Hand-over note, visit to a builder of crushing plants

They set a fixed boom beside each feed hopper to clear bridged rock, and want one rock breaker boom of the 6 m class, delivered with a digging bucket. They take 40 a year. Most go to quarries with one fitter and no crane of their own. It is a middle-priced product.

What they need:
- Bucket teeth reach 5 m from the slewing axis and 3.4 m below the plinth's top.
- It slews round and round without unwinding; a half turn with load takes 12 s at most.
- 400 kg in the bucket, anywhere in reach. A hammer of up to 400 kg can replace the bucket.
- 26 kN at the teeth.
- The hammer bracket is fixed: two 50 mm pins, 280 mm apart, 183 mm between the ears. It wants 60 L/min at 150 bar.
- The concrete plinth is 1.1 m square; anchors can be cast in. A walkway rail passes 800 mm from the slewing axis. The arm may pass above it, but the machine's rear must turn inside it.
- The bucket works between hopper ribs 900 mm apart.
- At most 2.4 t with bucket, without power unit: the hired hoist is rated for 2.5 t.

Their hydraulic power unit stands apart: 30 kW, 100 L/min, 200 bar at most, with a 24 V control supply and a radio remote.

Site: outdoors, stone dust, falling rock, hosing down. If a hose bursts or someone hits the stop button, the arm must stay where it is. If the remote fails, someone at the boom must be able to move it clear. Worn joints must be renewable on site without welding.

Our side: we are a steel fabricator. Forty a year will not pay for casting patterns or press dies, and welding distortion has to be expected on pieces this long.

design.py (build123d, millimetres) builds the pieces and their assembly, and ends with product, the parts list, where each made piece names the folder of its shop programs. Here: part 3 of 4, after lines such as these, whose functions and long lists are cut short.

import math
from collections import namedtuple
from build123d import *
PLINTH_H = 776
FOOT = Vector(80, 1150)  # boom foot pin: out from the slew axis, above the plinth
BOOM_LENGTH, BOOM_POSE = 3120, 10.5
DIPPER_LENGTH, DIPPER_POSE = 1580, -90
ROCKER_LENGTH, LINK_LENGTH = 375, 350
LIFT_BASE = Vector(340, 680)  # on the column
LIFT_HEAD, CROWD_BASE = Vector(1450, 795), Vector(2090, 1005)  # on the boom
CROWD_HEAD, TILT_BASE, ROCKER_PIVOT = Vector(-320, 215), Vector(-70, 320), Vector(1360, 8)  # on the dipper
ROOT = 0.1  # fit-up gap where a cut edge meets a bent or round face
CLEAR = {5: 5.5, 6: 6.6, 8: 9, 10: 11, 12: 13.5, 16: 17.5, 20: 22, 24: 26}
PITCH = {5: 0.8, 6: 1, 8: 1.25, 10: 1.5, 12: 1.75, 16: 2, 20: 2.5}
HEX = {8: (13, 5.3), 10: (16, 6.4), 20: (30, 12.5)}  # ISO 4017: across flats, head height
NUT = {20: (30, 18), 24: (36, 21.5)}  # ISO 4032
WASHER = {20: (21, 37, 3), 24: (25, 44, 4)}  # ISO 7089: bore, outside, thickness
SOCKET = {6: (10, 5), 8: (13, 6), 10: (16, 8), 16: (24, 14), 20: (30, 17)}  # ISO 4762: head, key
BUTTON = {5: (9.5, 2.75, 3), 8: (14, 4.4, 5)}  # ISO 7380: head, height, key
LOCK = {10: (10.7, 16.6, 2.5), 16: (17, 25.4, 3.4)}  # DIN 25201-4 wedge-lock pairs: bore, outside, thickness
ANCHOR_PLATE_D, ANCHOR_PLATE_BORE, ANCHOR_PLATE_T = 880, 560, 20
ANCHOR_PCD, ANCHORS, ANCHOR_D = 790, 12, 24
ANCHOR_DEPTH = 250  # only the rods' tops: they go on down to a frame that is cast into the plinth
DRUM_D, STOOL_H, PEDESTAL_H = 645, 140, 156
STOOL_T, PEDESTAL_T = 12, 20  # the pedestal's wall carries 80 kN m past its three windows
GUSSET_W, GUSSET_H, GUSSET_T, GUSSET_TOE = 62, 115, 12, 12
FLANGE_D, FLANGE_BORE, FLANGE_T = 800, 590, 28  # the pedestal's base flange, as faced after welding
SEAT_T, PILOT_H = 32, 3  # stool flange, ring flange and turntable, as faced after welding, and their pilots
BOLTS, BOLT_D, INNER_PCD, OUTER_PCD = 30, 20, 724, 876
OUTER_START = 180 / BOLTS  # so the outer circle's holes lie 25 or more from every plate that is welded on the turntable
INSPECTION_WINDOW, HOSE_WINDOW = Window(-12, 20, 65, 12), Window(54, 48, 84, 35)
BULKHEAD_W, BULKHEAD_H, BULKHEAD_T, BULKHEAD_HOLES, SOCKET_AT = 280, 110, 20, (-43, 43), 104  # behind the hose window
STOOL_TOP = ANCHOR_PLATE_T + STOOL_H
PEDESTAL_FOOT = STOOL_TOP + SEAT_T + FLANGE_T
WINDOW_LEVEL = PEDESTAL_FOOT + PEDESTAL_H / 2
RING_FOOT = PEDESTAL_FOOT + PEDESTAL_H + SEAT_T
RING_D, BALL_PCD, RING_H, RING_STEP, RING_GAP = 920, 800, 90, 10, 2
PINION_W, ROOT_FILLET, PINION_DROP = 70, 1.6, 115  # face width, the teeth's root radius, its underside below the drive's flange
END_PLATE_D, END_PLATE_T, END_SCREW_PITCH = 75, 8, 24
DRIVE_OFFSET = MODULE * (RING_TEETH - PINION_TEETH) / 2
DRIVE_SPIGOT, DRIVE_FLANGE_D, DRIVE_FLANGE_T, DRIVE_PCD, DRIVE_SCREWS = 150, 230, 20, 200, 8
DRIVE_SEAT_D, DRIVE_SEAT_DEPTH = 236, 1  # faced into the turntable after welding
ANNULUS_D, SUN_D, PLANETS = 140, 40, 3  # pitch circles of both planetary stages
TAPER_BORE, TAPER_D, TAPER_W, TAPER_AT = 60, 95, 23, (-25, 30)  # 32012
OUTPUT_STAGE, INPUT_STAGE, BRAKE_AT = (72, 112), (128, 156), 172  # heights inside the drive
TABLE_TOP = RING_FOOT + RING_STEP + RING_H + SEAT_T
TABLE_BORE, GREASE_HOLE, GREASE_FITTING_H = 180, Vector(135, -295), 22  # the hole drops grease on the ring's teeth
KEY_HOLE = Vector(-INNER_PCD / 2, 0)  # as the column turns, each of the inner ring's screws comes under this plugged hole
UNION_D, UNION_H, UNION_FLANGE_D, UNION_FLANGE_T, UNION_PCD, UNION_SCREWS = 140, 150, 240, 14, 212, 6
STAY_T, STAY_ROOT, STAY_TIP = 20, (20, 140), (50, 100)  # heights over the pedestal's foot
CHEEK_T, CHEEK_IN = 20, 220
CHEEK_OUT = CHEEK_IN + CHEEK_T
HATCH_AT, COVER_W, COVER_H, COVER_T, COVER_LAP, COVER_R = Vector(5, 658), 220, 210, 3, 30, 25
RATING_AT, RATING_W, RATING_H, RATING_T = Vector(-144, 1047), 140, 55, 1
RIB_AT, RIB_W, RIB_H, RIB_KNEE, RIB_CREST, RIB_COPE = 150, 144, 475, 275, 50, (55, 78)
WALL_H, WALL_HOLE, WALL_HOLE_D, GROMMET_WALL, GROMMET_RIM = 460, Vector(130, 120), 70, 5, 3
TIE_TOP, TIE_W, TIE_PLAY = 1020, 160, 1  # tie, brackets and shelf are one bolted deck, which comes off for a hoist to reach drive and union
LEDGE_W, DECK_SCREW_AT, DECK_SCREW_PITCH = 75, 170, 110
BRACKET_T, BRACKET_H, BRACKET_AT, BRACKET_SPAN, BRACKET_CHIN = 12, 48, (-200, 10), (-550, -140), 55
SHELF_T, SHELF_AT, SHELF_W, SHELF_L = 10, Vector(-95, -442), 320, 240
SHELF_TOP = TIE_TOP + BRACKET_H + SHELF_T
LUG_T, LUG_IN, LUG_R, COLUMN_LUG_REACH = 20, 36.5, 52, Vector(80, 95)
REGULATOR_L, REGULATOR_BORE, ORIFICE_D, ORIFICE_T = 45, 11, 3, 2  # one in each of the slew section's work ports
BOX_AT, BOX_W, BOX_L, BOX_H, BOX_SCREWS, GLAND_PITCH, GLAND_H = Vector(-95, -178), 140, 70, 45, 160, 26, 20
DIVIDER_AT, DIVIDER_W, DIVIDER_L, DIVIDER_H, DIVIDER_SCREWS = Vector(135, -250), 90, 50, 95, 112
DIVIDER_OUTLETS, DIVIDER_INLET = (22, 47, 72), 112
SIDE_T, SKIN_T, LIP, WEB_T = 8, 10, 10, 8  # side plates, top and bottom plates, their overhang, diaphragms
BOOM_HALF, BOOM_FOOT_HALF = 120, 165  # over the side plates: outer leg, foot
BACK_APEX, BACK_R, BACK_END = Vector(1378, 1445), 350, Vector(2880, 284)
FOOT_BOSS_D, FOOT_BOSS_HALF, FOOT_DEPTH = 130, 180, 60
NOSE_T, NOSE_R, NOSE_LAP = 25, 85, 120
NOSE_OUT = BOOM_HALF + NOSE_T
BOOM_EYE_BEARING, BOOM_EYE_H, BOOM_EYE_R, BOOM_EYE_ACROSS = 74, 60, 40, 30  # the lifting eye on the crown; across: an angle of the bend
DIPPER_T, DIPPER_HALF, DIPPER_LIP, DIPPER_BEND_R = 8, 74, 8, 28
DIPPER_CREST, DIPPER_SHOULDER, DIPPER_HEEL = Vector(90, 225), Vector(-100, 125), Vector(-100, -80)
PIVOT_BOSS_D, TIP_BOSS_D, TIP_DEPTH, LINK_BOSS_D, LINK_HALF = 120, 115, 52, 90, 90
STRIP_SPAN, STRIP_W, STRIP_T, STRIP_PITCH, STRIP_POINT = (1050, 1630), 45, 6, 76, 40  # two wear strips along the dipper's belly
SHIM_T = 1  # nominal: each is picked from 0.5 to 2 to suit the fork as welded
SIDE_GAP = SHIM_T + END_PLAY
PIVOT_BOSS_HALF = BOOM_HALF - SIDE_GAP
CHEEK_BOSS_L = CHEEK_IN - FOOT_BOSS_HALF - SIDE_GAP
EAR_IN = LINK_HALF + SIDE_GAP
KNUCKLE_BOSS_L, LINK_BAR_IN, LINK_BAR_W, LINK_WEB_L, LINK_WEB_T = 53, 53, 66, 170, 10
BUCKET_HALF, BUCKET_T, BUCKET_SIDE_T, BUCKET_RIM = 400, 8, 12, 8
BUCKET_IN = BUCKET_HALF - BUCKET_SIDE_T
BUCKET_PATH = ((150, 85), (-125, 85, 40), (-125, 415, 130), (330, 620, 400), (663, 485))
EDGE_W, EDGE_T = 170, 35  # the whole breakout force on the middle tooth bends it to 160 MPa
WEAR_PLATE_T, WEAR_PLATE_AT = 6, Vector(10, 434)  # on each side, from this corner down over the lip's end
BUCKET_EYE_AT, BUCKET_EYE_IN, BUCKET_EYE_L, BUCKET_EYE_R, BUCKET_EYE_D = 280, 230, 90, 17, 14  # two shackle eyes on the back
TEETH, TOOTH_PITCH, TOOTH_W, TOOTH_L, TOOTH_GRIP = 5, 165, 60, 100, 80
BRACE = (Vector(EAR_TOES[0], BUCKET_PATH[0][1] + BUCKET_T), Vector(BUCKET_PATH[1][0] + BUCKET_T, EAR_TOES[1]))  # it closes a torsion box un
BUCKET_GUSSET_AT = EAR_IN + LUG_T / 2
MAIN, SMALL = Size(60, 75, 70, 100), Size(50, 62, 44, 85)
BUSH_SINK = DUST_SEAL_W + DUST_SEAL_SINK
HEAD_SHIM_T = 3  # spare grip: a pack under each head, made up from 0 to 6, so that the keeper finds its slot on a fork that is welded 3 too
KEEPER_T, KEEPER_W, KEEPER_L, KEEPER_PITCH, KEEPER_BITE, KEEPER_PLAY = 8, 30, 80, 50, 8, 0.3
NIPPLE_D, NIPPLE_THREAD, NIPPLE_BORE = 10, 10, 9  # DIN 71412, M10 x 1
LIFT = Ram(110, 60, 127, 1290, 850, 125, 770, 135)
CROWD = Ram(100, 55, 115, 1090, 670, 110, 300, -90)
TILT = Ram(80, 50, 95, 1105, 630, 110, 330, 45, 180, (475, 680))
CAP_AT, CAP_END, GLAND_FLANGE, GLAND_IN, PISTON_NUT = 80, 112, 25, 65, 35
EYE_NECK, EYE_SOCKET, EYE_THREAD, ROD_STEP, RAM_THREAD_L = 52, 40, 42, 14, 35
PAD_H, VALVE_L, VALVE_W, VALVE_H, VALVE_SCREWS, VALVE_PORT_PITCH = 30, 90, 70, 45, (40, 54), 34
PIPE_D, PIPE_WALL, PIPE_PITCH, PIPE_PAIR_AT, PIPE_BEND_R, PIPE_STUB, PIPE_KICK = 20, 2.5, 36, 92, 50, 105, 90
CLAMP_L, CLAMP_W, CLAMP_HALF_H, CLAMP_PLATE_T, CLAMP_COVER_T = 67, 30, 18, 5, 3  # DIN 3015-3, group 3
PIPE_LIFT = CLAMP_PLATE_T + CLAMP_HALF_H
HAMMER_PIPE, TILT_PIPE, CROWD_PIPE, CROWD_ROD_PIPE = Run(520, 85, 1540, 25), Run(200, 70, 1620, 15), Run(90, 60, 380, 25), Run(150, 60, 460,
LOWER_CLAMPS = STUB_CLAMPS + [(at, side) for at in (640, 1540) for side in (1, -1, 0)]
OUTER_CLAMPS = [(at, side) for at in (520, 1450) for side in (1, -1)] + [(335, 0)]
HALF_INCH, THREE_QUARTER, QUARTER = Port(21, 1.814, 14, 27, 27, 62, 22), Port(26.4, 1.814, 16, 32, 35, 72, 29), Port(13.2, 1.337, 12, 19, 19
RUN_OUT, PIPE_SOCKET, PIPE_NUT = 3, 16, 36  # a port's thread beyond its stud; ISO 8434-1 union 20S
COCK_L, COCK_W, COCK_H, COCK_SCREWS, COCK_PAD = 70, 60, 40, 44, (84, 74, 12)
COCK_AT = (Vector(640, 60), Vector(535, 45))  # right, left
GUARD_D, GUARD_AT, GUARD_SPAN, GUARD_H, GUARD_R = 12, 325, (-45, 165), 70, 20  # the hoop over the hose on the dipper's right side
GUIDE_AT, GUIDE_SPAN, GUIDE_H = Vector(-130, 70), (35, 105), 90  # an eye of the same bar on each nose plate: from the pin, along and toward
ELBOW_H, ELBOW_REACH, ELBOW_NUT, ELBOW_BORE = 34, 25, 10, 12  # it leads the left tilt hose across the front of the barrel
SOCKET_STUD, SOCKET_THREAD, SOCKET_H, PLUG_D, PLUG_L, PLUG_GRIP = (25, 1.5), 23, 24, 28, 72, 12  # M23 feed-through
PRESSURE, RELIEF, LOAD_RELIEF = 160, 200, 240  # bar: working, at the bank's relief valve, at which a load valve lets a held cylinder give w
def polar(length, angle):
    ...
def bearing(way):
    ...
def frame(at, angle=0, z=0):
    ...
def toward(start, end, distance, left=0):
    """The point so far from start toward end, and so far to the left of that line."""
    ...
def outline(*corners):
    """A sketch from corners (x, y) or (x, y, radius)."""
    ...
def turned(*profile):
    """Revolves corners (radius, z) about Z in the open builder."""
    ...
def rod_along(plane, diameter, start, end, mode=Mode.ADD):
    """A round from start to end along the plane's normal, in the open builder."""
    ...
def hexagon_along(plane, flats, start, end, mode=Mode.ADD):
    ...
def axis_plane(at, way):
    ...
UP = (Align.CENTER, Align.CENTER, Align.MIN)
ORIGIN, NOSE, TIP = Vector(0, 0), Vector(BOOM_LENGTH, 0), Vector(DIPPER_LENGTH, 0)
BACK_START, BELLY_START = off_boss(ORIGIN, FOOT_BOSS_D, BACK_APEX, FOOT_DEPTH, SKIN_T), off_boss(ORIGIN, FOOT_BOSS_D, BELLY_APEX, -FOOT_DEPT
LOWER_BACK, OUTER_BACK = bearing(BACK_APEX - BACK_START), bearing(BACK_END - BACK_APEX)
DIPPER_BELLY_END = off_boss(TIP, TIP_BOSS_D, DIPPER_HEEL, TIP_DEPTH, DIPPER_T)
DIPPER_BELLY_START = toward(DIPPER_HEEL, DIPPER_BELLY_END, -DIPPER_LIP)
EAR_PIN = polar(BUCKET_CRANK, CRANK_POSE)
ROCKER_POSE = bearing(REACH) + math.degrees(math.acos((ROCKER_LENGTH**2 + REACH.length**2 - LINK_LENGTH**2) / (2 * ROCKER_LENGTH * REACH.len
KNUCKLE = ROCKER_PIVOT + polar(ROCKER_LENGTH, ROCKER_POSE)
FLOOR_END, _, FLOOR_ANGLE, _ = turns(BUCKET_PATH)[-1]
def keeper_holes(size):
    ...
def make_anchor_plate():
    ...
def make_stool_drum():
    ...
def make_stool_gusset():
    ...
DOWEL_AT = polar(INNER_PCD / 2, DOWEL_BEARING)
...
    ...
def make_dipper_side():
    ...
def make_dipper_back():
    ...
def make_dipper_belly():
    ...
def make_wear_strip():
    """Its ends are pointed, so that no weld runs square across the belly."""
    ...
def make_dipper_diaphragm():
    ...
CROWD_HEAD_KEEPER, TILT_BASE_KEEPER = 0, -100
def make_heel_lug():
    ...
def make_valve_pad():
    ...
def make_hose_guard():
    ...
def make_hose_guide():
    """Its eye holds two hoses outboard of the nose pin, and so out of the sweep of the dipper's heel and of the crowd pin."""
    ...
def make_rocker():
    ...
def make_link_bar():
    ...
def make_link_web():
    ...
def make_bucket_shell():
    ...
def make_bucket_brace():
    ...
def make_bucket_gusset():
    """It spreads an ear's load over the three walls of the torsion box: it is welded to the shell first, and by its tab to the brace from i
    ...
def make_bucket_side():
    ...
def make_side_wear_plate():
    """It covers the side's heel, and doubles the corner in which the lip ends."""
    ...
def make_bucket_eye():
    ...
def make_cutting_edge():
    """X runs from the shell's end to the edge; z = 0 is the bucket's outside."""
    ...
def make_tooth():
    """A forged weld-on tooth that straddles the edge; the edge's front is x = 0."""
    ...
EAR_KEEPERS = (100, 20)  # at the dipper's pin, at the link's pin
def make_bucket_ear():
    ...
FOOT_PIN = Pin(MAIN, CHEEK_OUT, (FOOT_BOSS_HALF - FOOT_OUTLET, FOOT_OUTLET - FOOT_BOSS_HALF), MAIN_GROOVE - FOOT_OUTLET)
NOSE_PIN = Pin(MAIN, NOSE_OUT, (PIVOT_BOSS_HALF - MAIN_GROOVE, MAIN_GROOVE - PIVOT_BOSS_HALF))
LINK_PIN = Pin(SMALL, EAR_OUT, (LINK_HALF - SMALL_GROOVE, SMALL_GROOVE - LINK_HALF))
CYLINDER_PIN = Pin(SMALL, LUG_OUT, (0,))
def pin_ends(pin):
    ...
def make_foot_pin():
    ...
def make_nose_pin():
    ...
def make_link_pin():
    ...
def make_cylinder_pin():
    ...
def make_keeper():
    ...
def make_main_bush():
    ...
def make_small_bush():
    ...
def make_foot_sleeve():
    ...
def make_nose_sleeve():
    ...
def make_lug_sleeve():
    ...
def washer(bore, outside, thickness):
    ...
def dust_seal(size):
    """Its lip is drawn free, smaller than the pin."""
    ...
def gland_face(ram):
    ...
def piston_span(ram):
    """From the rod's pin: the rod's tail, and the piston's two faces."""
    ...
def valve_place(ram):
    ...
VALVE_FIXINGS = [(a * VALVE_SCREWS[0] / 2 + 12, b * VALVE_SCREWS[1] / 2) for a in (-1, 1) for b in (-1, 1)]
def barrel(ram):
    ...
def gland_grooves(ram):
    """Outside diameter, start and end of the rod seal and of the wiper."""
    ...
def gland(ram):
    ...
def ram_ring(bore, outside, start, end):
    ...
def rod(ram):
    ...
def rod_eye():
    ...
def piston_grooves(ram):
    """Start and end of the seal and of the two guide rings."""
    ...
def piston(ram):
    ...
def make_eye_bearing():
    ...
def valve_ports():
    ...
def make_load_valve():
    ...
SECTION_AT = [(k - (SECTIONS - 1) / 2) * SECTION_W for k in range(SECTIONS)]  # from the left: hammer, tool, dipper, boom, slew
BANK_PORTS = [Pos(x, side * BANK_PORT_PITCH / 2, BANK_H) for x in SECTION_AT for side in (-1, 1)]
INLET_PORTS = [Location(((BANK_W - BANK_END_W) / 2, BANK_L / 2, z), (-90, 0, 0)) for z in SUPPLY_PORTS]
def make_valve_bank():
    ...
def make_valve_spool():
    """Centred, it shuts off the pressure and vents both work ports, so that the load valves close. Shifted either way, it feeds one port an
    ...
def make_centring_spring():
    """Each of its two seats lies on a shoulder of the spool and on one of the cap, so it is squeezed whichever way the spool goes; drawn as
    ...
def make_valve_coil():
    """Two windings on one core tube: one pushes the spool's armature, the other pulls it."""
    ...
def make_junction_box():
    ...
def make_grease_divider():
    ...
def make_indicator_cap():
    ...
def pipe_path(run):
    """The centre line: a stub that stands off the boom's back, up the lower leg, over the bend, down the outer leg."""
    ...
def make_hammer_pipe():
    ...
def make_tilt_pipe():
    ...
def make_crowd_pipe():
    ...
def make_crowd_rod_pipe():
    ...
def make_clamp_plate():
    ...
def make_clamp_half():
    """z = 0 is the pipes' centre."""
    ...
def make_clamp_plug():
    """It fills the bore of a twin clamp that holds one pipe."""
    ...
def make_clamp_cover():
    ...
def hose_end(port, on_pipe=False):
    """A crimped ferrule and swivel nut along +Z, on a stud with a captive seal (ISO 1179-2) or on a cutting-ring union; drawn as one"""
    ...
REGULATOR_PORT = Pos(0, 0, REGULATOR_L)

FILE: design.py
def make_flow_regulator():
    """It keeps 8 bar across its orifice on the way to the motor, and lets the oil back freely. Its sprung sleeve and check valve are drawn as one with the body"""
    with BuildPart() as regulator:
        hexagon_along(Plane.XY, HALF_INCH.flats, 0, REGULATOR_L)
        rod_along(Plane.XY, HALF_INCH.thread, -HALF_INCH.stud, 0)
        tap_ports([REGULATOR_PORT], HALF_INCH)
        rod_along(Plane.XY, REGULATOR_BORE, -HALF_INCH.stud, 0, Mode.SUBTRACT)
        rod_along(Plane.XY, REGULATOR_BORE, ORIFICE_T, REGULATOR_L, Mode.SUBTRACT)
        Hole(ORIFICE_D / 2)
    return regulator.part


ELBOW_PORT = Location((ELBOW_REACH, 0, ELBOW_H), (0, 90, 0))


def make_port_elbow():
    """Its lock nut holds it in any direction; the two are drawn as one"""
    with BuildPart() as elbow:
        rod_along(Plane.XY, HALF_INCH.thread, -HALF_INCH.stud, ELBOW_H)
        hexagon_along(Plane.XY, HALF_INCH.flats, 0, ELBOW_NUT)
        hexagon_along(Plane(ELBOW_PORT), HALF_INCH.flats, -ELBOW_REACH - HALF_INCH.flats / 2, 0)
        tap_ports([ELBOW_PORT], HALF_INCH)
        rod_along(Plane.XY, ELBOW_BORE, -HALF_INCH.stud, ELBOW_H, Mode.SUBTRACT)
        rod_along(Plane(ELBOW_PORT), ELBOW_BORE + 2, -ELBOW_REACH - ELBOW_BORE / 2 - 1, 0, Mode.SUBTRACT)
    return elbow.part


COCK_PORT = Location((-COCK_L / 2, 0, COCK_H / 2), (0, -90, 0))


def make_shut_off_valve():
    with BuildPart() as valve:
        Box(COCK_L, COCK_W, COCK_H, align=UP)
        chamfer(valve.edges().filter_by(Axis.Z), 3)
        rod_along(Plane.XY, 22, COCK_H, COCK_H + 4)
        with Locations((0, 0, COCK_H)):
            Box(12, 12, 16, align=UP)  # square for the key
        hexagon_along(axis_plane((COCK_L / 2, 0, COCK_H / 2), (1, 0, 0)), 27, 0, 22)  # capped while the bucket is on
        with GridLocations(0, COCK_SCREWS, 1, 2):
            Hole(CLEAR[8] / 2)
        tap_ports([COCK_PORT], HALF_INCH)
    return valve.part


def make_grease_fitting():
    with BuildPart() as fitting:
        rod_along(Plane.XY, NIPPLE_D, -8, GREASE_FITTING_H)
        hexagon_along(Plane.XY, 14, 0, 6)
        hexagon_along(Plane.XY, 14, 9, GREASE_FITTING_H)  # its union nut
        Hole(2)
    return fitting.part


def make_control_socket():
    """It is screwed through the bulkhead, and takes a plug on each side."""
    with BuildPart() as socket:
        rod_along(Plane.XY, SOCKET_STUD[0], -BULKHEAD_T, 0)
        hexagon_along(Plane.XY, 30, 0, 6)
        rod_along(Plane.XY, SOCKET_THREAD, -BULKHEAD_T - SOCKET_H, SOCKET_H)
    return socket.part


def make_control_plug():
    """z = 0 is the socket's mouth."""
    with BuildPart() as plug:
        turned((SOCKET_THREAD / 2, -PLUG_GRIP), (PLUG_D / 2, -PLUG_GRIP), (PLUG_D / 2, 10), (PLUG_D / 2 - 2, 12), (PLUG_D / 2 - 2, PLUG_L - 30), (0, PLUG_L - 30), (0, 0), (SOCKET_THREAD / 2, 0))
        hexagon_along(Plane.XY, 22, PLUG_L - 30, PLUG_L - PLUG_GRIP)  # its cable grip
    return plug.part


def make_bulkhead():
    """The hoses from the power unit pass through its two grommets unbroken; it holds no oil."""
    with BuildPart() as plate:
        Box(BULKHEAD_W, BULKHEAD_H, BULKHEAD_T, align=UP)
        with Locations(*[(x, 0) for x in BULKHEAD_HOLES]):
            Hole(WALL_HOLE_D / 2)
        with Locations((SOCKET_AT, 0)):
            Hole(SOCKET_STUD[0] / 2)
    return plate.part


GREASE_NIPPLE_D = 10  # thread, major diameter
GREASE_NIPPLE_DEEP = 5.5  # length of the thread
GREASE_NIPPLE_AF = 11  # hexagon, across flats
GREASE_NIPPLE_BODY = 3  # height of the hexagon
GREASE_NIPPLE_ANGLE = 0  # the head's lean from the thread's axis
GREASE_NIPPLE_Z = 3  # height at which the head's axis leaves the thread's
GREASE_NIPPLE_OUT = 0  # along the head's axis to its foot
GREASE_NIPPLE_HEAD = 6.5  # diameter of the head's bead, which the coupler grips


def make_grease_nipple_nipple():
    lean = math.radians(GREASE_NIPPLE_ANGLE)
    along = (math.sin(lean), 0, math.cos(lean))
    with BuildPart() as nipple:
        Cylinder(GREASE_NIPPLE_D / 2, GREASE_NIPPLE_DEEP, align=(Align.CENTER, Align.CENTER, Align.MAX))
        chamfer(nipple.edges().group_by(Axis.Z)[0], 0.6)
        with BuildSketch():
            RegularPolygon(GREASE_NIPPLE_AF / 2, 6, major_radius=False, rotation=30)  # a flat faces +x
        extrude(amount=GREASE_NIPPLE_BODY)
        with BuildSketch(Plane(origin=(0, 0, GREASE_NIPPLE_Z), x_dir=(along[2], 0, -along[0]), z_dir=(0, -1, 0))):  # half the head
            f = GREASE_NIPPLE_OUT
            Polygon((0, 0), (3, 0), (3, f), (2.45, f + 1.4), (2.45, f + 2.8), (GREASE_NIPPLE_HEAD / 2, f + 3.8), (GREASE_NIPPLE_HEAD / 2, f + 4.9), (1.6, f + 7.5), (0, f + 7.5), align=None)
        revolve(axis=Axis((0, 0, GREASE_NIPPLE_Z), along))
        with Locations(Plane(origin=(0, 0, GREASE_NIPPLE_Z), x_dir=(along[2], 0, -along[0]), z_dir=along).offset(GREASE_NIPPLE_OUT + 7.5)):
            Cylinder(1, 1, mode=Mode.SUBTRACT)
            with Locations((0, 0, -0.9)):
                Sphere(0.9)  # the ball that closes it
        with Locations((0, 0, -GREASE_NIPPLE_DEEP)):
            Cylinder(1.25, GREASE_NIPPLE_DEEP + GREASE_NIPPLE_Z, align=(Align.CENTER, Align.CENTER, Align.MIN), mode=Mode.SUBTRACT)
    return nipple.part


SCREW_PLUG_D = 36  # thread's major diameter
SCREW_PLUG_PITCH = 1.5  # thread pitch
SCREW_PLUG_L = 16  # length under the collar
SCREW_PLUG_COLLAR = 42  # collar diameter
SCREW_PLUG_C = 5  # collar thickness
SCREW_PLUG_S = 19  # hexagon across flats
SCREW_PLUG_SOCKET = 10.5  # socket depth


def make_screw_plug_plug():
    with BuildPart() as plug:
        Cylinder(SCREW_PLUG_D / 2, SCREW_PLUG_L, align=(Align.CENTER, Align.CENTER, Align.MAX))
        chamfer(plug.edges().group_by(Axis.Z)[0], 0.7 * SCREW_PLUG_PITCH)
        with BuildSketch():  # the undercut where the thread runs out
            Circle(SCREW_PLUG_D / 2 + 1)
            Circle(SCREW_PLUG_D / 2 - 0.8 * SCREW_PLUG_PITCH, mode=Mode.SUBTRACT)
        extrude(amount=-1.5 * SCREW_PLUG_PITCH, mode=Mode.SUBTRACT)
        Cylinder(SCREW_PLUG_COLLAR / 2, SCREW_PLUG_C, align=(Align.CENTER, Align.CENTER, Align.MIN))
        chamfer(plug.edges().group_by(Axis.Z)[-1], 0.5)
        with BuildSketch(Plane.XY.offset(SCREW_PLUG_C)):
            RegularPolygon(SCREW_PLUG_S / 2, 6, major_radius=False)
        extrude(amount=-SCREW_PLUG_SOCKET, mode=Mode.SUBTRACT)
    return plug.part


# ---------------------------------------------------------------- standard fasteners
def chamfered_hexagon(flats, height):
    hexagon_along(Plane.XY, flats, 0, height)
    drop = (flats / math.sqrt(3) - flats / 2) * 0.8
    revolve(Plane.XZ * outline((flats / 2 - 0.1, height), (flats * 0.6, height), (flats * 0.6, height - 1.3 * drop)), Axis.Z, mode=Mode.SUBTRACT)


def hex_bolt(d, length):
    with BuildPart() as bolt:
        chamfered_hexagon(*HEX[d])
        rod_along(Plane.XY, d, -length, 0)
    return bolt.part


def hex_nut(d):
    with BuildPart() as nut:
        chamfered_hexagon(*NUT[d])
        Hole(d / 2)
    return nut.part


def cap_screw(d, length):
    head, key = SOCKET[d]
    with BuildPart() as screw:
        turned((0, -length), (d / 2, -length), (d / 2, 0), (head / 2, 0), (head / 2, 0.9 * d), (head / 2 - 0.1 * d, d), (0, d))
        hexagon_along(Plane.XY, key, 0.45 * d, d, Mode.SUBTRACT)
    return screw.part


def button_screw(d, length):
    head, height, key = BUTTON[d]
    with BuildPart() as screw:
        turned((0, -length), (d / 2, -length), (d / 2, 0), (head / 2, 0), (head / 2, 0.25 * height), (0.4 * head, 0.65 * height), (0.7 * key, height), (0, height))
        hexagon_along(Plane.XY, key, 0.4 * height, height, Mode.SUBTRACT)
    return screw.part


def make_anchor_rod():
    with BuildPart() as anchor:
        rod_along(Plane.XY, ANCHOR_D, -ANCHOR_DEPTH, 0)
    return anchor.part


# ---------------------------------------------------------------- where things stand
SITE = Pos(0, 0, PLINTH_H)
ARM = SITE * Plane.YZ.location
BOOM = ARM * frame(FOOT, BOOM_POSE)
DIPPER = BOOM * frame(NOSE, DIPPER_POSE - BOOM_POSE)
BUCKET = DIPPER * frame(TIP)
ROCKER = DIPPER * frame(ROCKER_PIVOT, ROCKER_POSE)
LINK = DIPPER * frame(KNUCKLE, bearing(TIP + EAR_PIN - KNUCKLE))
RING, TABLE = SITE * Pos(0, 0, RING_FOOT), SITE * Pos(0, 0, TABLE_TOP)
DRIVE = TABLE * Pos(0, -DRIVE_OFFSET, -DRIVE_SEAT_DEPTH)
SHAFT, STEM = DRIVE * Rot(0, 0, -90), TABLE * Rot(0, 0, HOSE_WINDOW.bearing)
BANK, TIE = SITE * frame(SHELF_AT, z=SHELF_TOP), SITE * Pos(0, 0, TIE_TOP)
BOX, DIVIDER = TIE * frame(BOX_AT), TIE * frame(DIVIDER_AT)
BULKHEAD_AT = math.sqrt((DRUM_D / 2 - PEDESTAL_T - ROOT) ** 2 - (BULKHEAD_W / 2) ** 2) - BULKHEAD_T
BULKHEAD = SITE * Rot(0, 0, HOSE_WINDOW.bearing) * Plane.YZ.offset(BULKHEAD_AT).location * Pos(0, WINDOW_LEVEL, 0)
FLIP = Rot(180, 0, 0)


def spot(place, *at):
    return (place * Pos(*at)).position


def way(place, *along):
    return spot(place, *along) - place.position


def pair(place, inner, thickness):
    """A plate on the right and its twin on the left."""
    return [place * Pos(0, 0, inner), place * Pos(0, 0, -inner - thickness)]


def on_face(place, at, angle):
    """X along the angle in a link's plane, Y across the link, Z to the left of X."""
    return place * frame(at, angle) * Rot(-90, 0, 0)


def standing(place, size):
    return on_face(place, size.foot + polar(WEB_T, size.angle), size.angle + 90)


def circle_of(diameter, count, z, start=0, centre=SITE):
    return [centre * Pos(0, 0, z) * place for place in PolarLocations(diameter / 2, count, start).local_locations]

def ram_places(base, head):
    """The barrel's place and the rod's, between two pins."""
    barrel_place = Plane(origin=base.position, x_dir=head.position - base.position, z_dir=(1, 0, 0)).location
    return barrel_place, barrel_place * Pos((head.position - base.position).length, 0, 0)


Pivot = namedtuple("Pivot", "pin place body")  # the place's X points to the keeper; the pin turns with that body
PIVOTS = [
    Pivot(FOOT_PIN, ARM * frame(FOOT, FOOT_KEEPER), "column"),
    Pivot(NOSE_PIN, BOOM * frame(NOSE, NOSE_KEEPER), "boom"),
    Pivot(CYLINDER_PIN, ARM * frame(LIFT_BASE, LIFT_BASE_KEEPER), "column"),
    Pivot(CYLINDER_PIN, BOOM * frame(LIFT_HEAD, LIFT_HEAD_KEEPER), "boom"),
    Pivot(CYLINDER_PIN, BOOM * frame(CROWD_BASE, OUTER_BACK - 90), "boom"),
    Pivot(CYLINDER_PIN, DIPPER * frame(CROWD_HEAD, CROWD_HEAD_KEEPER), "dipper"),
    Pivot(CYLINDER_PIN, DIPPER * frame(TILT_BASE, TILT_BASE_KEEPER), "dipper"),
    Pivot(LINK_PIN, ROCKER, "rockers"),
    Pivot(LINK_PIN, ROCKER * frame(Vector(ROCKER_LENGTH, 0), 180), "rockers"),
    Pivot(LINK_PIN, BUCKET * frame(EAR_PIN, EAR_KEEPERS[1]), "bucket"),
    Pivot(LINK_PIN, BUCKET * frame(ORIGIN, EAR_KEEPERS[0]), "bucket"),
]
LIFT_BARREL, LIFT_ROD = ram_places(PIVOTS[2].place, PIVOTS[3].place)
CROWD_BARREL, CROWD_ROD = ram_places(PIVOTS[4].place, PIVOTS[5].place)
TILT_BARREL, TILT_ROD = ram_places(PIVOTS[6].place, PIVOTS[8].place)
LOAD_VALVES = [place * valve_place(ram) for place, ram in ((LIFT_BARREL, LIFT), (CROWD_BARREL, CROWD), (TILT_BARREL, TILT))]
# The mouths of the bosses, right then left, with Z outward
MAIN_MOUTHS = [place * turn * Pos(0, 0, half) for place, half in ((BOOM, FOOT_BOSS_HALF), (DIPPER, PIVOT_BOSS_HALF)) for turn in (Pos(), FLIP)]
SMALL_MOUTHS = [place * turn * Pos(0, 0, LINK_HALF) for place in (ROCKER, BUCKET, LINK, LINK * Pos(LINK_LENGTH, 0)) for turn in (Pos(), FLIP)]
PIPED = PIVOTS[2]  # the lift cylinder's base pin is greased from the divider
PIN_NIPPLES = [p.place * turn * Pos(0, 0, abs(end)) for p in PIVOTS if p is not PIPED for end, turn, _ in zip(pin_ends(p.pin), (Pos(), FLIP), p.pin.outlets)]
GREASE_FITTINGS = [TABLE * frame(GREASE_HOLE), PIPED.place * Pos(0, 0, pin_ends(PIPED.pin)[0])]
# The faces that locked screws bear on, with Z outward
KEEPER_SEATS = [p.place * Pos(x, y, p.pin.half + KEEPER_T) for p in PIVOTS for x, y in keeper_holes(p.pin.size)]
PINION_SEATS = [SHAFT * Pos(x, y, -PINION_DROP - END_PLATE_T) * FLIP for x, y in END_SCREWS]
BANK_SEATS = [BANK * frame(at, z=-SHELF_T) * FLIP for at in BANK_FIXINGS]
UNION_SEATS = circle_of(UNION_PCD, UNION_SCREWS, UNION_FLANGE_T, 180 / UNION_SCREWS, TABLE)
DRIVE_SEATS = circle_of(DRIVE_PCD, DRIVE_SCREWS, DRIVE_FLANGE_T, centre=DRIVE)
DECK_SEATS = [TIE * frame(TIE_AT + Vector(a * DECK_SCREW_AT, b * DECK_SCREW_PITCH / 2), z=-2 * CHEEK_T) * FLIP for a in (1, -1) for b in (1, -1)]
HAND_SEATS = [SITE * Pos(0, 0, PEDESTAL_FOOT) * place for place in hand_screw_places(HAND_COVER_R + COVER_T)]
PIPES = [(run, BOOM * Pos(0, 0, across)) for run, across in (
    *[(HAMMER_PIPE, side * (PIPE_PAIR_AT + PIPE_PITCH / 2)) for side in (1, -1)], *[(TILT_PIPE, side * (PIPE_PAIR_AT - PIPE_PITCH / 2)) for side in (1, -1)],
    (CROWD_PIPE, PIPE_PITCH / 2), (CROWD_ROD_PIPE, -PIPE_PITCH / 2))]
PIPE_FEET = [on_face(place, Vector(*pipe_path(run)[0][:2]), LOWER_BACK + run.stub - 90) for run, place in PIPES]
PIPE_HEADS = [on_face(place, Vector(*pipe_path(run)[-1][:2]), OUTER_BACK + run.kick - 90) for run, place in PIPES]
CLAMPS = ([on_face(BOOM * Pos(0, 0, side * PIPE_PAIR_AT), toward(BACK_START, BACK_APEX, at), LOWER_BACK) for at, side in LOWER_CLAMPS]
          + [on_face(BOOM * Pos(0, 0, side * PIPE_PAIR_AT), toward(BACK_APEX, BACK_END, at), OUTER_BACK) for at, side in OUTER_CLAMPS])
GUIDES = [BOOM * frame(NOSE, NOSE_UP - 90) * frame(GUIDE_AT, z=side * NOSE_OUT) * Rot(0, -90 * side, 0) for side in (1, -1)]
PADS = [DIPPER * frame(COCK_AT[0], 0, DIPPER_HALF), DIPPER * frame(COCK_AT[1], 90, -DIPPER_HALF) * FLIP]
COCKS = [pad * Pos(0, 0, COCK_PAD[2]) for pad in PADS]
REGULATORS = [BANK * port for port in BANK_PORTS[-2:]]
VALVE_PORTS = [valve * port for valve in LOAD_VALVES for port in valve_ports()]
ELBOW = VALVE_PORTS[4] * Rot(0, 0, TILT.clock - 180)
PORT_ENDS = ([BANK * port for port in BANK_PORTS[:-2]] + [at * REGULATOR_PORT for at in REGULATORS] + [DRIVE * port for port in MOTOR_SOCKETS]
             + VALVE_PORTS[:4] + [ELBOW * ELBOW_PORT, VALVE_PORTS[5]] + [cock * COCK_PORT for cock in COCKS])
ABOVE, BELOW = [TABLE * port for port in UNION_INLETS], [STEM * port for port in UNION_OUTLETS]
SUPPLY_ENDS = [BANK * port for port in INLET_PORTS] + ABOVE[:2] + BELOW[:2]
DRAIN_ENDS = [DRIVE * DRAIN_SOCKET, ABOVE[2], BELOW[2]]
CONTROL_SOCKET = BULKHEAD * Pos(SOCKET_AT, 0, BULKHEAD_T)
CONTROL_PLUGS = [CONTROL_SOCKET * Pos(0, 0, SOCKET_H), CONTROL_SOCKET * FLIP * Pos(0, 0, BULKHEAD_T + SOCKET_H)]  # outside, inside
GROMMETS = [TABLE * Location((WALL_HOLE.X, RIB_AT + CHEEK_T, WALL_HOLE.Y), (90, 0, 0))] + [BULKHEAD * Pos(x, 0, 0) for x in BULKHEAD_HOLES]
BELLY = on_face(DIPPER, DIPPER_BELLY_START, bearing(DIPPER_BELLY_END - DIPPER_HEEL))
CROWD_LUGS = BOOM * frame(CROWD_BASE, OUTER_BACK)
EDGE = BUCKET * frame(FLOOR_END, FLOOR_ANGLE) * Rot(90, 0, 0)
BRACE_FACE = on_face(BUCKET, (BRACE[0] + BRACE[1]) / 2, bearing(BRACE[0] - BRACE[1]))
OFF_BRACE = way(BRACE_FACE, 0, 0, 1)
TOOL_POINT = spot(EDGE, EDGE_W + TOOTH_L, 0, 0)
BITE = Vector(1, 0, 0).cross(TOOL_POINT - BUCKET.position).normalized()  # the rock's push on a tooth as the bucket curls: square to the tooth's radius

if __name__ == "__main__":
    stool_gusset, side_rib, cheek_boss, deck_ledge = make_stool_gusset(), make_side_rib(), make_cheek_boss(), make_deck_ledge()
    column_lug, shelf_bracket, nose_plate, lift_lug, crowd_lug = make_column_lug(), make_shelf_bracket(), make_nose_plate(), make_lift_lug(), make_crowd_lug()
    dipper_side, heel_lug, valve_pad, link_boss, knuckle_boss = make_dipper_side(), make_heel_lug(), make_valve_pad(), make_link_boss(), make_knuckle_boss()
    rocker, link_bar, bucket_side, bucket_ear, tooth = make_rocker(), make_link_bar(), make_bucket_side(), make_bucket_ear(), make_tooth()
    cylinder_pin, link_pin, keeper, main_bush, small_bush = make_cylinder_pin(), make_link_pin(), make_keeper(), make_main_bush(), make_small_bush()
    hammer_pipe, tilt_pipe, wall_grommet, control_plug = make_hammer_pipe(), make_tilt_pipe(), make_wall_grommet(), make_control_plug()
    main_seal, small_seal = dust_seal(MAIN), dust_seal(SMALL)
    foot_sleeve, nose_sleeve, lug_sleeve = make_foot_sleeve(), make_nose_sleeve(), make_lug_sleeve()
    main_shim, small_shim = (washer(size.pin + 0.5, size.shim, SHIM_T) for size in (MAIN, SMALL))
    main_pack, small_pack = (washer(size.pin + 0.2, size.seat, HEAD_SHIM_T) for size in (MAIN, SMALL))
    clamp_plate, clamp_half, clamp_cover, clamp_plug = make_clamp_plate(), make_clamp_half(), make_clamp_cover(), make_clamp_plug()
    taper_cup, taper_cone, brake_plate, output_planet, input_planet = make_taper_cup(), make_taper_cone(), make_brake_plate(), planet(*OUTPUT_STAGE), planet(*INPUT_STAGE)
    eye_bearing, load_valve, shut_off_valve, eye = make_eye_bearing(), make_load_valve(), make_shut_off_valve(), rod_eye()
    valve_spool, centring_spring = make_valve_spool(), make_centring_spring()
    valve_coil, nipple = make_valve_coil(), make_grease_nipple_nipple()
    port_end, pipe_end, supply_end, drain_end = hose_end(HALF_INCH), hose_end(HALF_INCH, on_pipe=True), hose_end(THREE_QUARTER), hose_end(QUARTER)
    anchor_rod, anchor_washer, anchor_nut = make_anchor_rod(), washer(*WASHER[ANCHOR_D]), hex_nut(ANCHOR_D)
    flange_bolt, flange_nut, flange_washer, washer_t = hex_bolt(BOLT_D, 90), hex_nut(BOLT_D), washer(*WASHER[BOLT_D]), WASHER[BOLT_D][2]
    ring_bolt, ring_screw, deck_screw = hex_bolt(BOLT_D, 120), cap_screw(BOLT_D, 110), cap_screw(16, 40)
    drive_screw, union_screw, keeper_bolt, short_screw, clamp_bolt = cap_screw(16, 45), cap_screw(10, 30), hex_bolt(10, 25), cap_screw(10, 25), hex_bolt(8, 40)
    lock_washer, drive_washer, on_washer = washer(*LOCK[10]), washer(*LOCK[16]), {d: Pos(0, 0, sizes[2]) for d, sizes in LOCK.items()}
    flow_regulator, grease_fitting, hose_guide = make_flow_regulator(), make_grease_fitting(), make_hose_guide()
    wear_strip, side_wear_plate, bucket_eye, bucket_gusset = make_wear_strip(), make_side_wear_plate(), make_bucket_eye(), make_bucket_gusset()
    load_valve_screw, cock_screw, box_screw, cover_screw, rating_screw = cap_screw(8, 55), cap_screw(8, 50), cap_screw(6, 16), button_screw(8, 16), button_screw(5, 10)
    tapers = [DRIVE * Pos(0, 0, TAPER_AT[0]), DRIVE * Pos(0, 0, TAPER_AT[1] + TAPER_W) * FLIP]
    seals = lambda ram: [ram_ring(ram.rod + 0.05, *groove) for groove in gland_grooves(ram)]
    piston_seal = lambda ram: ram_ring(ram.bore - 10, ram.bore - 0.1, *piston_grooves(ram)[0])
    guide_rings = lambda ram, place: [place * Pos(start, 0, 0) * ram_ring(ram.bore - 10, ram.bore - 0.1, 0, end - start) for start, end in piston_grooves(ram)[1:]]

    assembly = Compound(children=[
        SITE * make_anchor_plate(),  # Anchor plate-1
        SITE * Pos(0, 0, ANCHOR_PLATE_T) * make_stool_drum(),  # Stool drum-1
        *[at * Pos(0, GUSSET_T / 2, 0) * Rot(90, 0, 0) * stool_gusset for at in circle_of(DRUM_D + ROOT, ANCHORS, ANCHOR_PLATE_T, 180 / ANCHORS)],  # Stool gusset
        SITE * Pos(0, 0, STOOL_TOP) * make_stool_flange(),  # Stool flange-1
        SITE * frame(DOWEL_AT, z=STOOL_TOP) * make_dowel(),  # Dowel-1
        SITE * Pos(0, 0, PEDESTAL_FOOT - FLANGE_T) * make_base_flange(),  # Base flange-1
        SITE * Pos(0, 0, PEDESTAL_FOOT) * make_pedestal_drum(),  # Pedestal drum-1
        SITE * Pos(0, 0, PEDESTAL_FOOT) * make_hand_hole_cover(),  # Hand hole cover-1
        *[at * cover_screw for at in HAND_SEATS],  # Hand hole screw
        RING * Pos(0, 0, -SEAT_T) * make_ring_flange(),  # Ring flange-1
        BULKHEAD * make_bulkhead(),  # Bulkhead-1
        STEM * Location((0, -STAY_T / 2, PEDESTAL_FOOT - TABLE_TOP), (90, 180, 0)) * make_union_stay(),  # Union stay-1
        *[at * anchor_rod for at in circle_of(ANCHOR_PCD, ANCHORS, ANCHOR_PLATE_T + 35)],  # Anchor rod
        *[at * anchor_washer for at in circle_of(ANCHOR_PCD, ANCHORS, ANCHOR_PLATE_T)],  # Anchor washer
        *[at * anchor_nut for at in circle_of(ANCHOR_PCD, ANCHORS, ANCHOR_PLATE_T + 4)],  # Anchor nut
        *[at * flange_washer for z in (PEDESTAL_FOOT, STOOL_TOP - washer_t) for at in circle_of(INNER_PCD, BOLTS, z)],  # Flange washer
        *[at * flange_bolt for at in circle_of(INNER_PCD, BOLTS, PEDESTAL_FOOT + washer_t)],  # Flange bolt
        *[at * FLIP * flange_nut for at in circle_of(INNER_PCD, BOLTS, STOOL_TOP - washer_t)],  # Flange nut
        RING * make_inner_ring(),  # Inner ring-1
        RING * make_outer_ring(),  # Outer ring-1
        RING * make_ball_set(),  # Ball set-1
        RING * make_lower_lip_seal(),  # Lower lip seal-1
        RING * make_upper_lip_seal(),  # Upper lip seal-1
        *[at * ring_screw for at in circle_of(INNER_PCD, BOLTS, RING_FOOT + RING_H - BOLT_D - 2)],  # Ring screw
        *[at * FLIP * ring_bolt for at in circle_of(OUTER_PCD, BOLTS, RING_FOOT + RING_STEP, OUTER_START)],  # Ring bolt
        TABLE * make_turntable(),  # Turntable-1
        TABLE * frame(KEY_HOLE) * make_screw_plug_plug(),  # Screw plug-1
        TABLE * make_union_housing(),  # Union housing-1
        STEM * make_union_stem(),  # Union stem-1
        *[at * on_washer[10] * union_screw for at in UNION_SEATS],  # Union screw
        ARM * Pos(0, 0, CHEEK_IN) * make_right_cheek(),  # Right cheek-1
        ARM * Pos(0, 0, -CHEEK_OUT) * make_left_cheek(),  # Left cheek-1
        *[at * cheek_boss for at in pair(ARM * frame(FOOT), FOOT_BOSS_HALF + SIDE_GAP, CHEEK_BOSS_L)],  # Cheek boss
        TABLE * Location((CHEEK_OUT, RIB_AT + CHEEK_T, 0), (90, 0, 0)) * side_rib,  # Side rib-1
        TABLE * Location((-CHEEK_OUT, RIB_AT, 0), (90, 180, 0)) * side_rib,  # Side rib-2
        TABLE * Location((0, RIB_AT + CHEEK_T, 0), (90, 0, 0)) * make_front_wall(),  # Front wall-1
        *[at * wall_grommet for at in GROMMETS],  # Wall grommet
        *[TIE * frame(TIE_AT + Vector(side * CHEEK_IN, 0), 90 + 90 * side, -2 * CHEEK_T) * deck_ledge for side in (1, -1)],  # Deck ledge
        *[at * drive_washer for at in DECK_SEATS],  # Deck washer
        *[at * on_washer[16] * deck_screw for at in DECK_SEATS],  # Deck screw
        TIE * frame(TIE_AT, z=-CHEEK_T) * make_rear_tie(),  # Rear tie-1
        *[Pos(x, 0, TIE_TOP) * ARM * shelf_bracket for x in BRACKET_AT],  # Shelf bracket
        BANK * Pos(0, 0, -SHELF_T) * make_valve_shelf(),  # Valve shelf-1
        *[at * column_lug for at in pair(ARM, LUG_IN, LUG_T)],  # Column lug
        ARM * frame(HATCH_AT, z=CHEEK_OUT) * make_access_cover(),  # Access cover-1
        *[ARM * frame(at, z=CHEEK_OUT + COVER_T) * cover_screw for at in COVER_SCREWS],  # Cover screw
        ARM * frame(RATING_AT, z=CHEEK_OUT) * make_rating_plate(),  # Rating plate-1
        *[ARM * frame(at, z=CHEEK_OUT + RATING_T) * rating_screw for at in RATING_SCREWS],  # Rating screw
        DRIVE * make_drive_housing(),  # Drive housing-1
        SHAFT * make_output_shaft(),  # Output shaft-1
        *[at * output_planet for at in circle_of(2 * PLANET_AT, PLANETS, 0, centre=SHAFT)],  # Output planet
        DRIVE * make_input_carrier(),  # Input carrier-1
        *[at * input_planet for at in circle_of(2 * PLANET_AT, PLANETS, 0, centre=DRIVE)],  # Input planet
        *[at * taper_cup for at in tapers],  # Taper bearing cup
        *[at * taper_cone for at in tapers],  # Taper bearing cone
        DRIVE * Pos(0, 0, TAPER_AT[0] - 12) * make_shaft_seal(),  # Shaft seal-1
        *[DRIVE * Pos(0, 0, BRAKE_AT + 3 + 6 * k) * brake_plate for k in (0, 1)],  # Brake plate
        DRIVE * make_brake_piston(),  # Brake piston-1
        DRIVE * make_motor_rotor(),  # Motor rotor-1
        DRIVE * make_motor_case(),  # Motor case-1
        DRIVE * make_motor_head(),  # Motor head-1
        DRIVE * EYE_BOLT_SEAT * make_eye_bolt(),  # Eye bolt-1
        *[at * drive_washer for at in DRIVE_SEATS],  # Drive washer
        *[at * on_washer[16] * drive_screw for at in DRIVE_SEATS],  # Drive screw
        SHAFT * Pos(0, 0, -PINION_DROP) * make_pinion(),  # Pinion-1
        SHAFT * Pos(0, 0, -PINION_DROP - END_PLATE_T) * make_pinion_end_plate(),  # Pinion end plate-1
        *[at * on_washer[10] * short_screw for at in PINION_SEATS],  # Pinion screw
        BANK * make_valve_bank(),  # Valve bank-1
        *[BANK * Pos(x, 0, 0) * valve_coil for x in SECTION_AT],  # Valve coil
        *[BANK * Pos(x, 0, 0) * valve_spool for x in SECTION_AT],  # Valve spool
        *[BANK * Pos(x, 0, 0) * centring_spring for x in SECTION_AT],  # Centring spring
        *[at * flow_regulator for at in REGULATORS],  # Flow regulator
        *[at * on_washer[10] * short_screw for at in BANK_SEATS],  # Bank screw
        BOX * make_junction_box(),  # Junction box-1
        DIVIDER * make_grease_divider(),  # Grease divider-1
        DIVIDER * make_indicator_cap(),  # Indicator cap-1
        *[at * grease_fitting for at in GREASE_FITTINGS],  # Grease fitting
        *[TIE * frame(at, z=4) * box_screw for at in BOX_FIXINGS + DIVIDER_FIXINGS],  # Box screw
        BOOM * make_right_boom_side(),  # Right boom side-1
        BOOM * make_left_boom_side(),  # Left boom side-1
        BOOM * make_boom_back(),  # Boom back-1
        BOOM * make_boom_belly(),  # Boom belly-1
        standing(BOOM, FOOT_WEB) * make_foot_diaphragm(),  # Foot diaphragm-1
        standing(BOOM, KNEE_WEB) * make_knee_diaphragm(),  # Knee diaphragm-1
        standing(BOOM, OUTER_WEB) * make_outer_diaphragm(),  # Outer diaphragm-1
        standing(BOOM, NOSE_WEB) * make_nose_diaphragm(),  # Nose diaphragm-1
        standing(BOOM, END_WEB) * make_boom_end_plate(),  # Boom end plate-1
        standing(BOOM, BACK_RIB) * make_back_rib(),  # Back rib-1
        BOOM * frame(CROWN, BOOM_EYE_BEARING, LUG_IN) * make_lifting_eye(),  # Lifting eye-1
        BOOM * make_foot_boss(),  # Foot boss-1
        *[at * nose_plate for at in pair(BOOM, BOOM_HALF, NOSE_T)],  # Nose plate
        *[at * hose_guide for at in GUIDES],  # Hose guide
        *[at * lift_lug for at in pair(BOOM, LUG_IN, LUG_T)],  # Lift lug
        *[at * crowd_lug for at in pair(CROWD_LUGS, LUG_IN, LUG_T)],  # Crowd lug
        *[at * hammer_pipe for _, at in PIPES[:2]],  # Hammer pipe
        *[at * tilt_pipe for _, at in PIPES[2:4]],  # Tilt pipe
        PIPES[4][1] * make_crowd_pipe(),  # Crowd pipe-1
        PIPES[5][1] * make_crowd_rod_pipe(),  # Crowd rod pipe-1
        *[at * Pos(0, side * PIPE_PITCH / 2, PIPE_LIFT) * clamp_plug for at, side in zip(CLAMPS, (-1, 1))],  # Clamp plug
        *[at * clamp_plate for at in CLAMPS],  # Clamp plate
        *[at * Pos(0, 0, PIPE_LIFT) * turn * clamp_half for turn in (FLIP, Pos()) for at in CLAMPS],  # Clamp half
        *[at * Pos(0, 0, PIPE_LIFT + CLAMP_HALF_H) * clamp_cover for at in CLAMPS],  # Clamp cover
        *[at * Pos(0, 0, PIPE_LIFT + CLAMP_HALF_H + CLAMP_COVER_T) * clamp_bolt for at in CLAMPS],  # Clamp bolt
        *[at * dipper_side for at in pair(DIPPER, DIPPER_HALF - DIPPER_T, DIPPER_T)],  # Dipper side
        DIPPER * make_dipper_back(),  # Dipper back-1
        BELLY * make_dipper_belly(),  # Dipper belly-1
        *[BELLY * Pos(0, side * STRIP_PITCH / 2, -STRIP_T) * wear_strip for side in (1, -1)],  # Wear strip
        standing(DIPPER, DIPPER_WEB) * make_dipper_diaphragm(),  # Dipper diaphragm-1
        DIPPER * make_pivot_boss(),  # Pivot boss-1
        BUCKET * make_tip_boss(),  # Tip boss-1
        *[at * link_boss for at in (ROCKER, LINK * Pos(LINK_LENGTH, 0))],  # Link boss
        *[at * heel_lug for at in pair(DIPPER, LUG_IN, LUG_T)],  # Heel lug
        *[at * valve_pad for at in PADS],  # Valve pad
        DIPPER * frame(Vector(GUARD_AT, 0), 90, DIPPER_HALF) * Rot(90, 0, 0) * make_hose_guard(),  # Hose guard-1
        *[at * shut_off_valve for at in COCKS],  # Shut-off valve
        *[at * Pos(0, side * COCK_SCREWS / 2, COCK_H) * cock_screw for at in COCKS for side in (-1, 1)],  # Shut-off screw
        *[at * rocker for at in pair(ROCKER, EAR_IN, LUG_T)],  # Rocker
        *[LINK * turn * knuckle_boss for turn in (Pos(), FLIP)],  # Knuckle boss
        *[at * link_bar for at in pair(LINK, LINK_BAR_IN, LUG_T)],  # Link bar
        on_face(LINK, Vector(LINK_LENGTH / 2 + 15, -LINK_WEB_T / 2), 0) * make_link_web(),  # Link web-1
        BUCKET * make_bucket_shell(),  # Bucket shell-1
        BRACE_FACE * make_bucket_brace(),  # Bucket brace-1
        *[at * bucket_gusset for at in pair(BUCKET, BUCKET_GUSSET_AT - BUCKET_T / 2, BUCKET_T)],  # Bucket gusset
        *[at * bucket_side for at in pair(BUCKET, BUCKET_IN, BUCKET_SIDE_T)],  # Bucket side

        *[at * side_wear_plate for at in pair(BUCKET, BUCKET_HALF, WEAR_PLATE_T)],  # Side wear plate
        *[at * bucket_eye for at in pair(BUCKET * frame(Vector(BUCKET_PATH[1][0], BUCKET_EYE_AT), 90), BUCKET_EYE_IN, BUCKET_T)],  # Bucket eye
        *[at * bucket_ear for at in pair(BUCKET, EAR_IN, LUG_T)],  # Bucket ear
        EDGE * Pos(ROOT, 0, 0) * make_cutting_edge(),  # Cutting edge-1
        *[EDGE * Pos(ROOT + EDGE_W, (k - (TEETH - 1) / 2) * TOOTH_PITCH, 0) * tooth for k in range(TEETH)],  # Tooth
        PIVOTS[0].place * make_foot_pin(),  # Foot pin-1
        PIVOTS[1].place * make_nose_pin(),  # Nose pin-1
        *[p.place * cylinder_pin for p in PIVOTS if p.pin is CYLINDER_PIN],  # Cylinder pin
        *[p.place * link_pin for p in PIVOTS if p.pin is LINK_PIN],  # Link pin
        *[PIVOTS[0].place * turn * Pos(0, 0, FOOT_BOSS_HALF + SIDE_GAP) * foot_sleeve for turn in (Pos(), FLIP)],  # Foot sleeve
        *[PIVOTS[1].place * turn * Pos(0, 0, BOOM_HALF) * nose_sleeve for turn in (Pos(), FLIP)],  # Nose sleeve
        *[p.place * turn * Pos(0, 0, p.pin.half - LUG_T) * lug_sleeve for p in PIVOTS[2:] for turn in (Pos(), FLIP)],  # Lug sleeve
        *[p.place * FLIP * Pos(0, 0, p.pin.half) * main_pack for p in PIVOTS if p.pin.size is MAIN],  # Main head shim
        *[p.place * FLIP * Pos(0, 0, p.pin.half) * small_pack for p in PIVOTS if p.pin.size is SMALL],  # Small head shim
        *[p.place * Pos(keeper_holes(p.pin.size)[0][0], 0, p.pin.half) * keeper for p in PIVOTS],  # Keeper
        *[at * on_washer[10] * keeper_bolt for at in KEEPER_SEATS],  # Keeper bolt
        *[at * lock_washer for at in KEEPER_SEATS + PINION_SEATS + BANK_SEATS + UNION_SEATS],  # Lock washer
        *[at * nipple for at in PIN_NIPPLES + [RING * place for place in ring_nipple_places()] + [DIVIDER * Pos(0, 0, DIVIDER_INLET)]],  # Grease nipple
        *[at * Pos(0, 0, -BUSH_SINK) * FLIP * main_bush for at in MAIN_MOUTHS],  # Main bush
        *[at * Pos(0, 0, -BUSH_SINK) * FLIP * small_bush for at in SMALL_MOUTHS],  # Small bush
        *[at * Pos(0, 0, -BUSH_SINK) * main_seal for at in MAIN_MOUTHS],  # Main dust seal
        *[at * Pos(0, 0, -BUSH_SINK) * small_seal for at in SMALL_MOUTHS],  # Small dust seal
        *[at * main_shim for at in MAIN_MOUTHS],  # Main shim
        *[at * small_shim for at in SMALL_MOUTHS],  # Small shim
        LIFT_BARREL * barrel(LIFT),  # Lift barrel-1
        LIFT_BARREL * gland(LIFT),  # Lift gland-1
        LIFT_BARREL * seals(LIFT)[0],  # Lift rod seal-1
        LIFT_BARREL * seals(LIFT)[1],  # Lift wiper-1
        LIFT_ROD * rod(LIFT),  # Lift rod-1
        LIFT_ROD * eye,  # Lift eye-1
        LIFT_ROD * piston(LIFT),  # Lift piston-1
        LIFT_ROD * piston_seal(LIFT),  # Lift piston seal-1
        *guide_rings(LIFT, LIFT_ROD),  # Lift guide ring
        CROWD_BARREL * barrel(CROWD),  # Crowd barrel-1
        CROWD_BARREL * gland(CROWD),  # Crowd gland-1
        CROWD_BARREL * seals(CROWD)[0],  # Crowd rod seal-1
        CROWD_BARREL * seals(CROWD)[1],  # Crowd wiper-1
        CROWD_ROD * rod(CROWD),  # Crowd rod-1
        CROWD_ROD * eye,  # Crowd eye-1
        CROWD_ROD * piston(CROWD),  # Crowd piston-1
        CROWD_ROD * piston_seal(CROWD),  # Crowd piston seal-1
        *guide_rings(CROWD, CROWD_ROD),  # Crowd guide ring
        TILT_BARREL * barrel(TILT),  # Tilt barrel-1
        TILT_BARREL * gland(TILT),  # Tilt gland-1
        TILT_BARREL * seals(TILT)[0],  # Tilt rod seal-1
        TILT_BARREL * seals(TILT)[1],  # Tilt wiper-1
        TILT_ROD * rod(TILT),  # Tilt rod-1
        TILT_ROD * eye,  # Tilt eye-1
        TILT_ROD * piston(TILT),  # Tilt piston-1
        TILT_ROD * piston_seal(TILT),  # Tilt piston seal-1
        *guide_rings(TILT, TILT_ROD),  # Tilt guide ring
        *[at * eye_bearing for at in (LIFT_BARREL, LIFT_ROD, CROWD_BARREL, CROWD_ROD, TILT_BARREL, TILT_ROD)],  # Eye bearing
        *[at * load_valve for at in LOAD_VALVES],  # Load valve
        *[at * Pos(x, y, VALVE_H) * load_valve_screw for at in LOAD_VALVES for x, y in VALVE_FIXINGS],  # Load valve screw
        ELBOW * make_port_elbow(),  # Port elbow-1
        *[at * port_end for at in PORT_ENDS],  # Port hose end
        *[at * pipe_end for at in PIPE_FEET + PIPE_HEADS],  # Pipe hose end
        *[at * supply_end for at in SUPPLY_ENDS],  # Supply hose end
        *[at * drain_end for at in DRAIN_ENDS],  # Drain hose end
        CONTROL_SOCKET * make_control_socket(),  # Control socket-1
        *[at * control_plug for at in CONTROL_PLUGS],  # Control plug
    ])

    # ------------------------------------------------------------ words for the lists below
    RED, GREY, DARK, BLACK, ZINC, HOSE = "#b5202e paint", "#b9bdc2 paint", "#38363a paint", "#1d1e22 paint", "zinc steel", "black rubber"
    S355, PIN_STEEL = "structural steel S355", "alloy steel 42CrMo4"
    X, Y, Z = Vector(1, 0, 0), Vector(0, 1, 0), Vector(0, 0, 1)
    RAMS = {"Lift": (LIFT, LIFT_BARREL, LIFT_ROD, "column", "boom"), "Crowd": (CROWD, CROWD_BARREL, CROWD_ROD, "boom", "dipper"), "Tilt": (TILT, TILT_BARREL, TILT_ROD, "dipper", "rockers")}
    PIN_NAMES = ["Foot pin-1", "Nose pin-1", *[f"Cylinder pin-{k + 1}" for k in range(5)], *[f"Link pin-{k + 1}" for k in range(4)]]
    HEAD_SHIMS = ["Main head shim-1", "Main head shim-2", *[f"Small head shim-{k + 1}" for k in range(len(PIVOTS) - 2)]]
    NIPPLE_PINS = [k for k, p in enumerate(PIVOTS) if p is not PIPED for _ in p.pin.outlets]
    MAIN_BOSSES = ["Foot boss-1"] * 2 + ["Pivot boss-1"] * 2
    SMALL_BOSSES = ["Link boss-1"] * 2 + ["Tip boss-1"] * 2 + ["Knuckle boss-1", "Knuckle boss-2"] + ["Link boss-2"] * 2

    def each(name, last, first=1):
        return [f"{name}-{k}" for k in range(first, last + 1)]

    def one(*names):
        return [f"{name}-1" for name in names]

    def two(*names):
        return [copy for name in names for copy in each(name, 2)]

    def made(finish, *names, material=S355):
        return {name: {"folder": name.lower().replace(" ", "_"), "material": material, "finish": finish} for name in names}

    def bought(what, finish, grams, material="steel", threads=()):
        return {"bought": what, "material": material, "finish": finish, "grams": grams, **({"threads": list(threads)} if threads else {})}

    def thread(place, d, pitch, depth, male=False):
        return {"male": male, "d": d, "pitch": pitch, "from": place.position, "to": spot(place, 0, 0, -depth)}

    def ports(places, port):
        return [thread(place, port.thread, port.pitch, port.stud + RUN_OUT) for place in places]

    def stud(port):
        return [thread(Pos(), port.thread, port.pitch, port.stud, male=True)]

    def cylinder_pieces(name, grams):
        ram = RAMS[name][0]
        unit = f"hydraulic cylinder {ram.bore}/{ram.rod} x {ram.stroke}, cushioned, 250 bar"
        screws = [thread(valve_place(ram) * Pos(x, y), 8, PITCH[8], 13) for x, y in VALVE_FIXINGS]
        screwed = lambda d, end, male=False: thread(Location((end, 0, 0), (0, 90, 0)), d, 2, RAM_THREAD_L, male)
        mouth_at, piston_at, eye_at = gland_face(ram) - GLAND_FLANGE, piston_span(ram)[2], RAM_THREAD_L - EYE_NECK - EYE_SOCKET
        return {f"{name} barrel": bought(unit, BLACK, grams[0], threads=[*screws, screwed(ram.bore, mouth_at)]),
                f"{name} gland": bought(unit, BLACK, grams[1], threads=[screwed(ram.bore, mouth_at, True)]),
                f"{name} rod": bought(unit, "chrome", grams[2], "steel, hard chromed", [screwed(ram.rod - ROD_STEP, piston_at, True), screwed(EYE_THREAD, eye_at, True)]),
                f"{name} eye": bought(unit, BLACK, 2400, threads=[screwed(EYE_THREAD, eye_at)]),
                f"{name} piston": bought(unit, "steel", grams[3], threads=[screwed(ram.rod - ROD_STEP, piston_at)]),
                f"{name} rod seal": bought(unit, "blue plastic", 20, "polyurethane"), f"{name} wiper": bought(unit, "blue plastic", 8, "polyurethane"),
                f"{name} piston seal": bought(unit, "blue plastic", 25, "polyurethane"), f"{name} guide ring": bought(unit, "#8a6a3a plastic", 25, "phenolic laminate")}

    def elbows(name):
        return one("Port elbow") if name == "Tilt" else []

    def barrel_copies(name):
        return one(f"{name} barrel", f"{name} gland", f"{name} rod seal", f"{name} wiper")

    def rod_copies(name):
        return one(f"{name} rod", f"{name} eye", f"{name} piston", f"{name} piston seal") + two(f"{name} guide ring")

    def nipples_of(k):
        return [f"Grease nipple-{n + 1}" for n, pin in enumerate(NIPPLE_PINS) if pin == k]

    def sleeves_of(k):
        """The right and the left sleeve in a pivot's fork."""
        return two("Foot sleeve") if k == 0 else two("Nose sleeve") if k == 1 else each("Lug sleeve", 2 * k - 2, 2 * k - 3)

    def pins_of(body):
        return [copy for k, p in enumerate(PIVOTS) if p.body == body for copy in [PIN_NAMES[k], HEAD_SHIMS[k], *sleeves_of(k), f"Keeper-{k + 1}", *each("Keeper bolt", 2 * k + 2, 2 * k + 1),
                                                                                *each("Lock washer", 2 * k + 2, 2 * k + 1), *nipples_of(k)]]

    def lining(size, last, first):
        return [copy for part in ("bush", "dust seal", "shim") for copy in each(f"{size} {part}", last, first)]

    def welds(these, those):
        return [[a, b, "weld"] for a in these for b in those]  # MAG fillet welds

    def hinge(name, on, moves, place, limits=None, axis=X):
        return {"name": name, "type": "hinge", "on": on, "moves": moves, "at": place.position, "axis": axis, **({"range": list(limits)} if limits else {})}

    def stroke(name):
        ram, barrel_place, rod_place, *_ = RAMS[name]
        out = (rod_place.position - barrel_place.position).length - ram.closed
        return {"name": f"{name.lower()} stroke", "type": "slide", "on": f"{name.lower()} barrel", "moves": f"{name.lower()} rod", "at": rod_place.position,
                "axis": way(barrel_place, 1, 0, 0), "range": [-out, ram.stroke - out]}

    def cylinder_drive(joint, name, lever, speed):
        push = math.pi / 4 * RAMS[name][0].bore ** 2 / 10 * lever / 1000  # N m a bar, on the mean lever
        return {"joint": joint, "by": one(f"{name} barrel", f"{name} rod"), "rated": round(push * PRESSURE, -2), "peak": round(push * RELIEF, -2), "speed": speed, "brake": True}

    def put(copies, direction=None, travel=0):
        return {"put": copies if isinstance(copies, list) else [copies], **({"from": direction, "travel": travel} if travel else {})}

    def led(copies, *moves):
        return {"put": copies if isinstance(copies, list) else [copies], "path": list(moves)}

    def along_axes(name, places, travel, first=1):
        return [put(f"{name}-{first + k}", way(place, 0, 0, 1), travel) for k, place in enumerate(places)]

    def lined(size, mouths, last, first):
        return [put(f"{size} {part}-{k}", way(mouths[k - 1], 0, 0, 1), 90) for part in ("bush", "dust seal") for k in range(first, last + 1)]
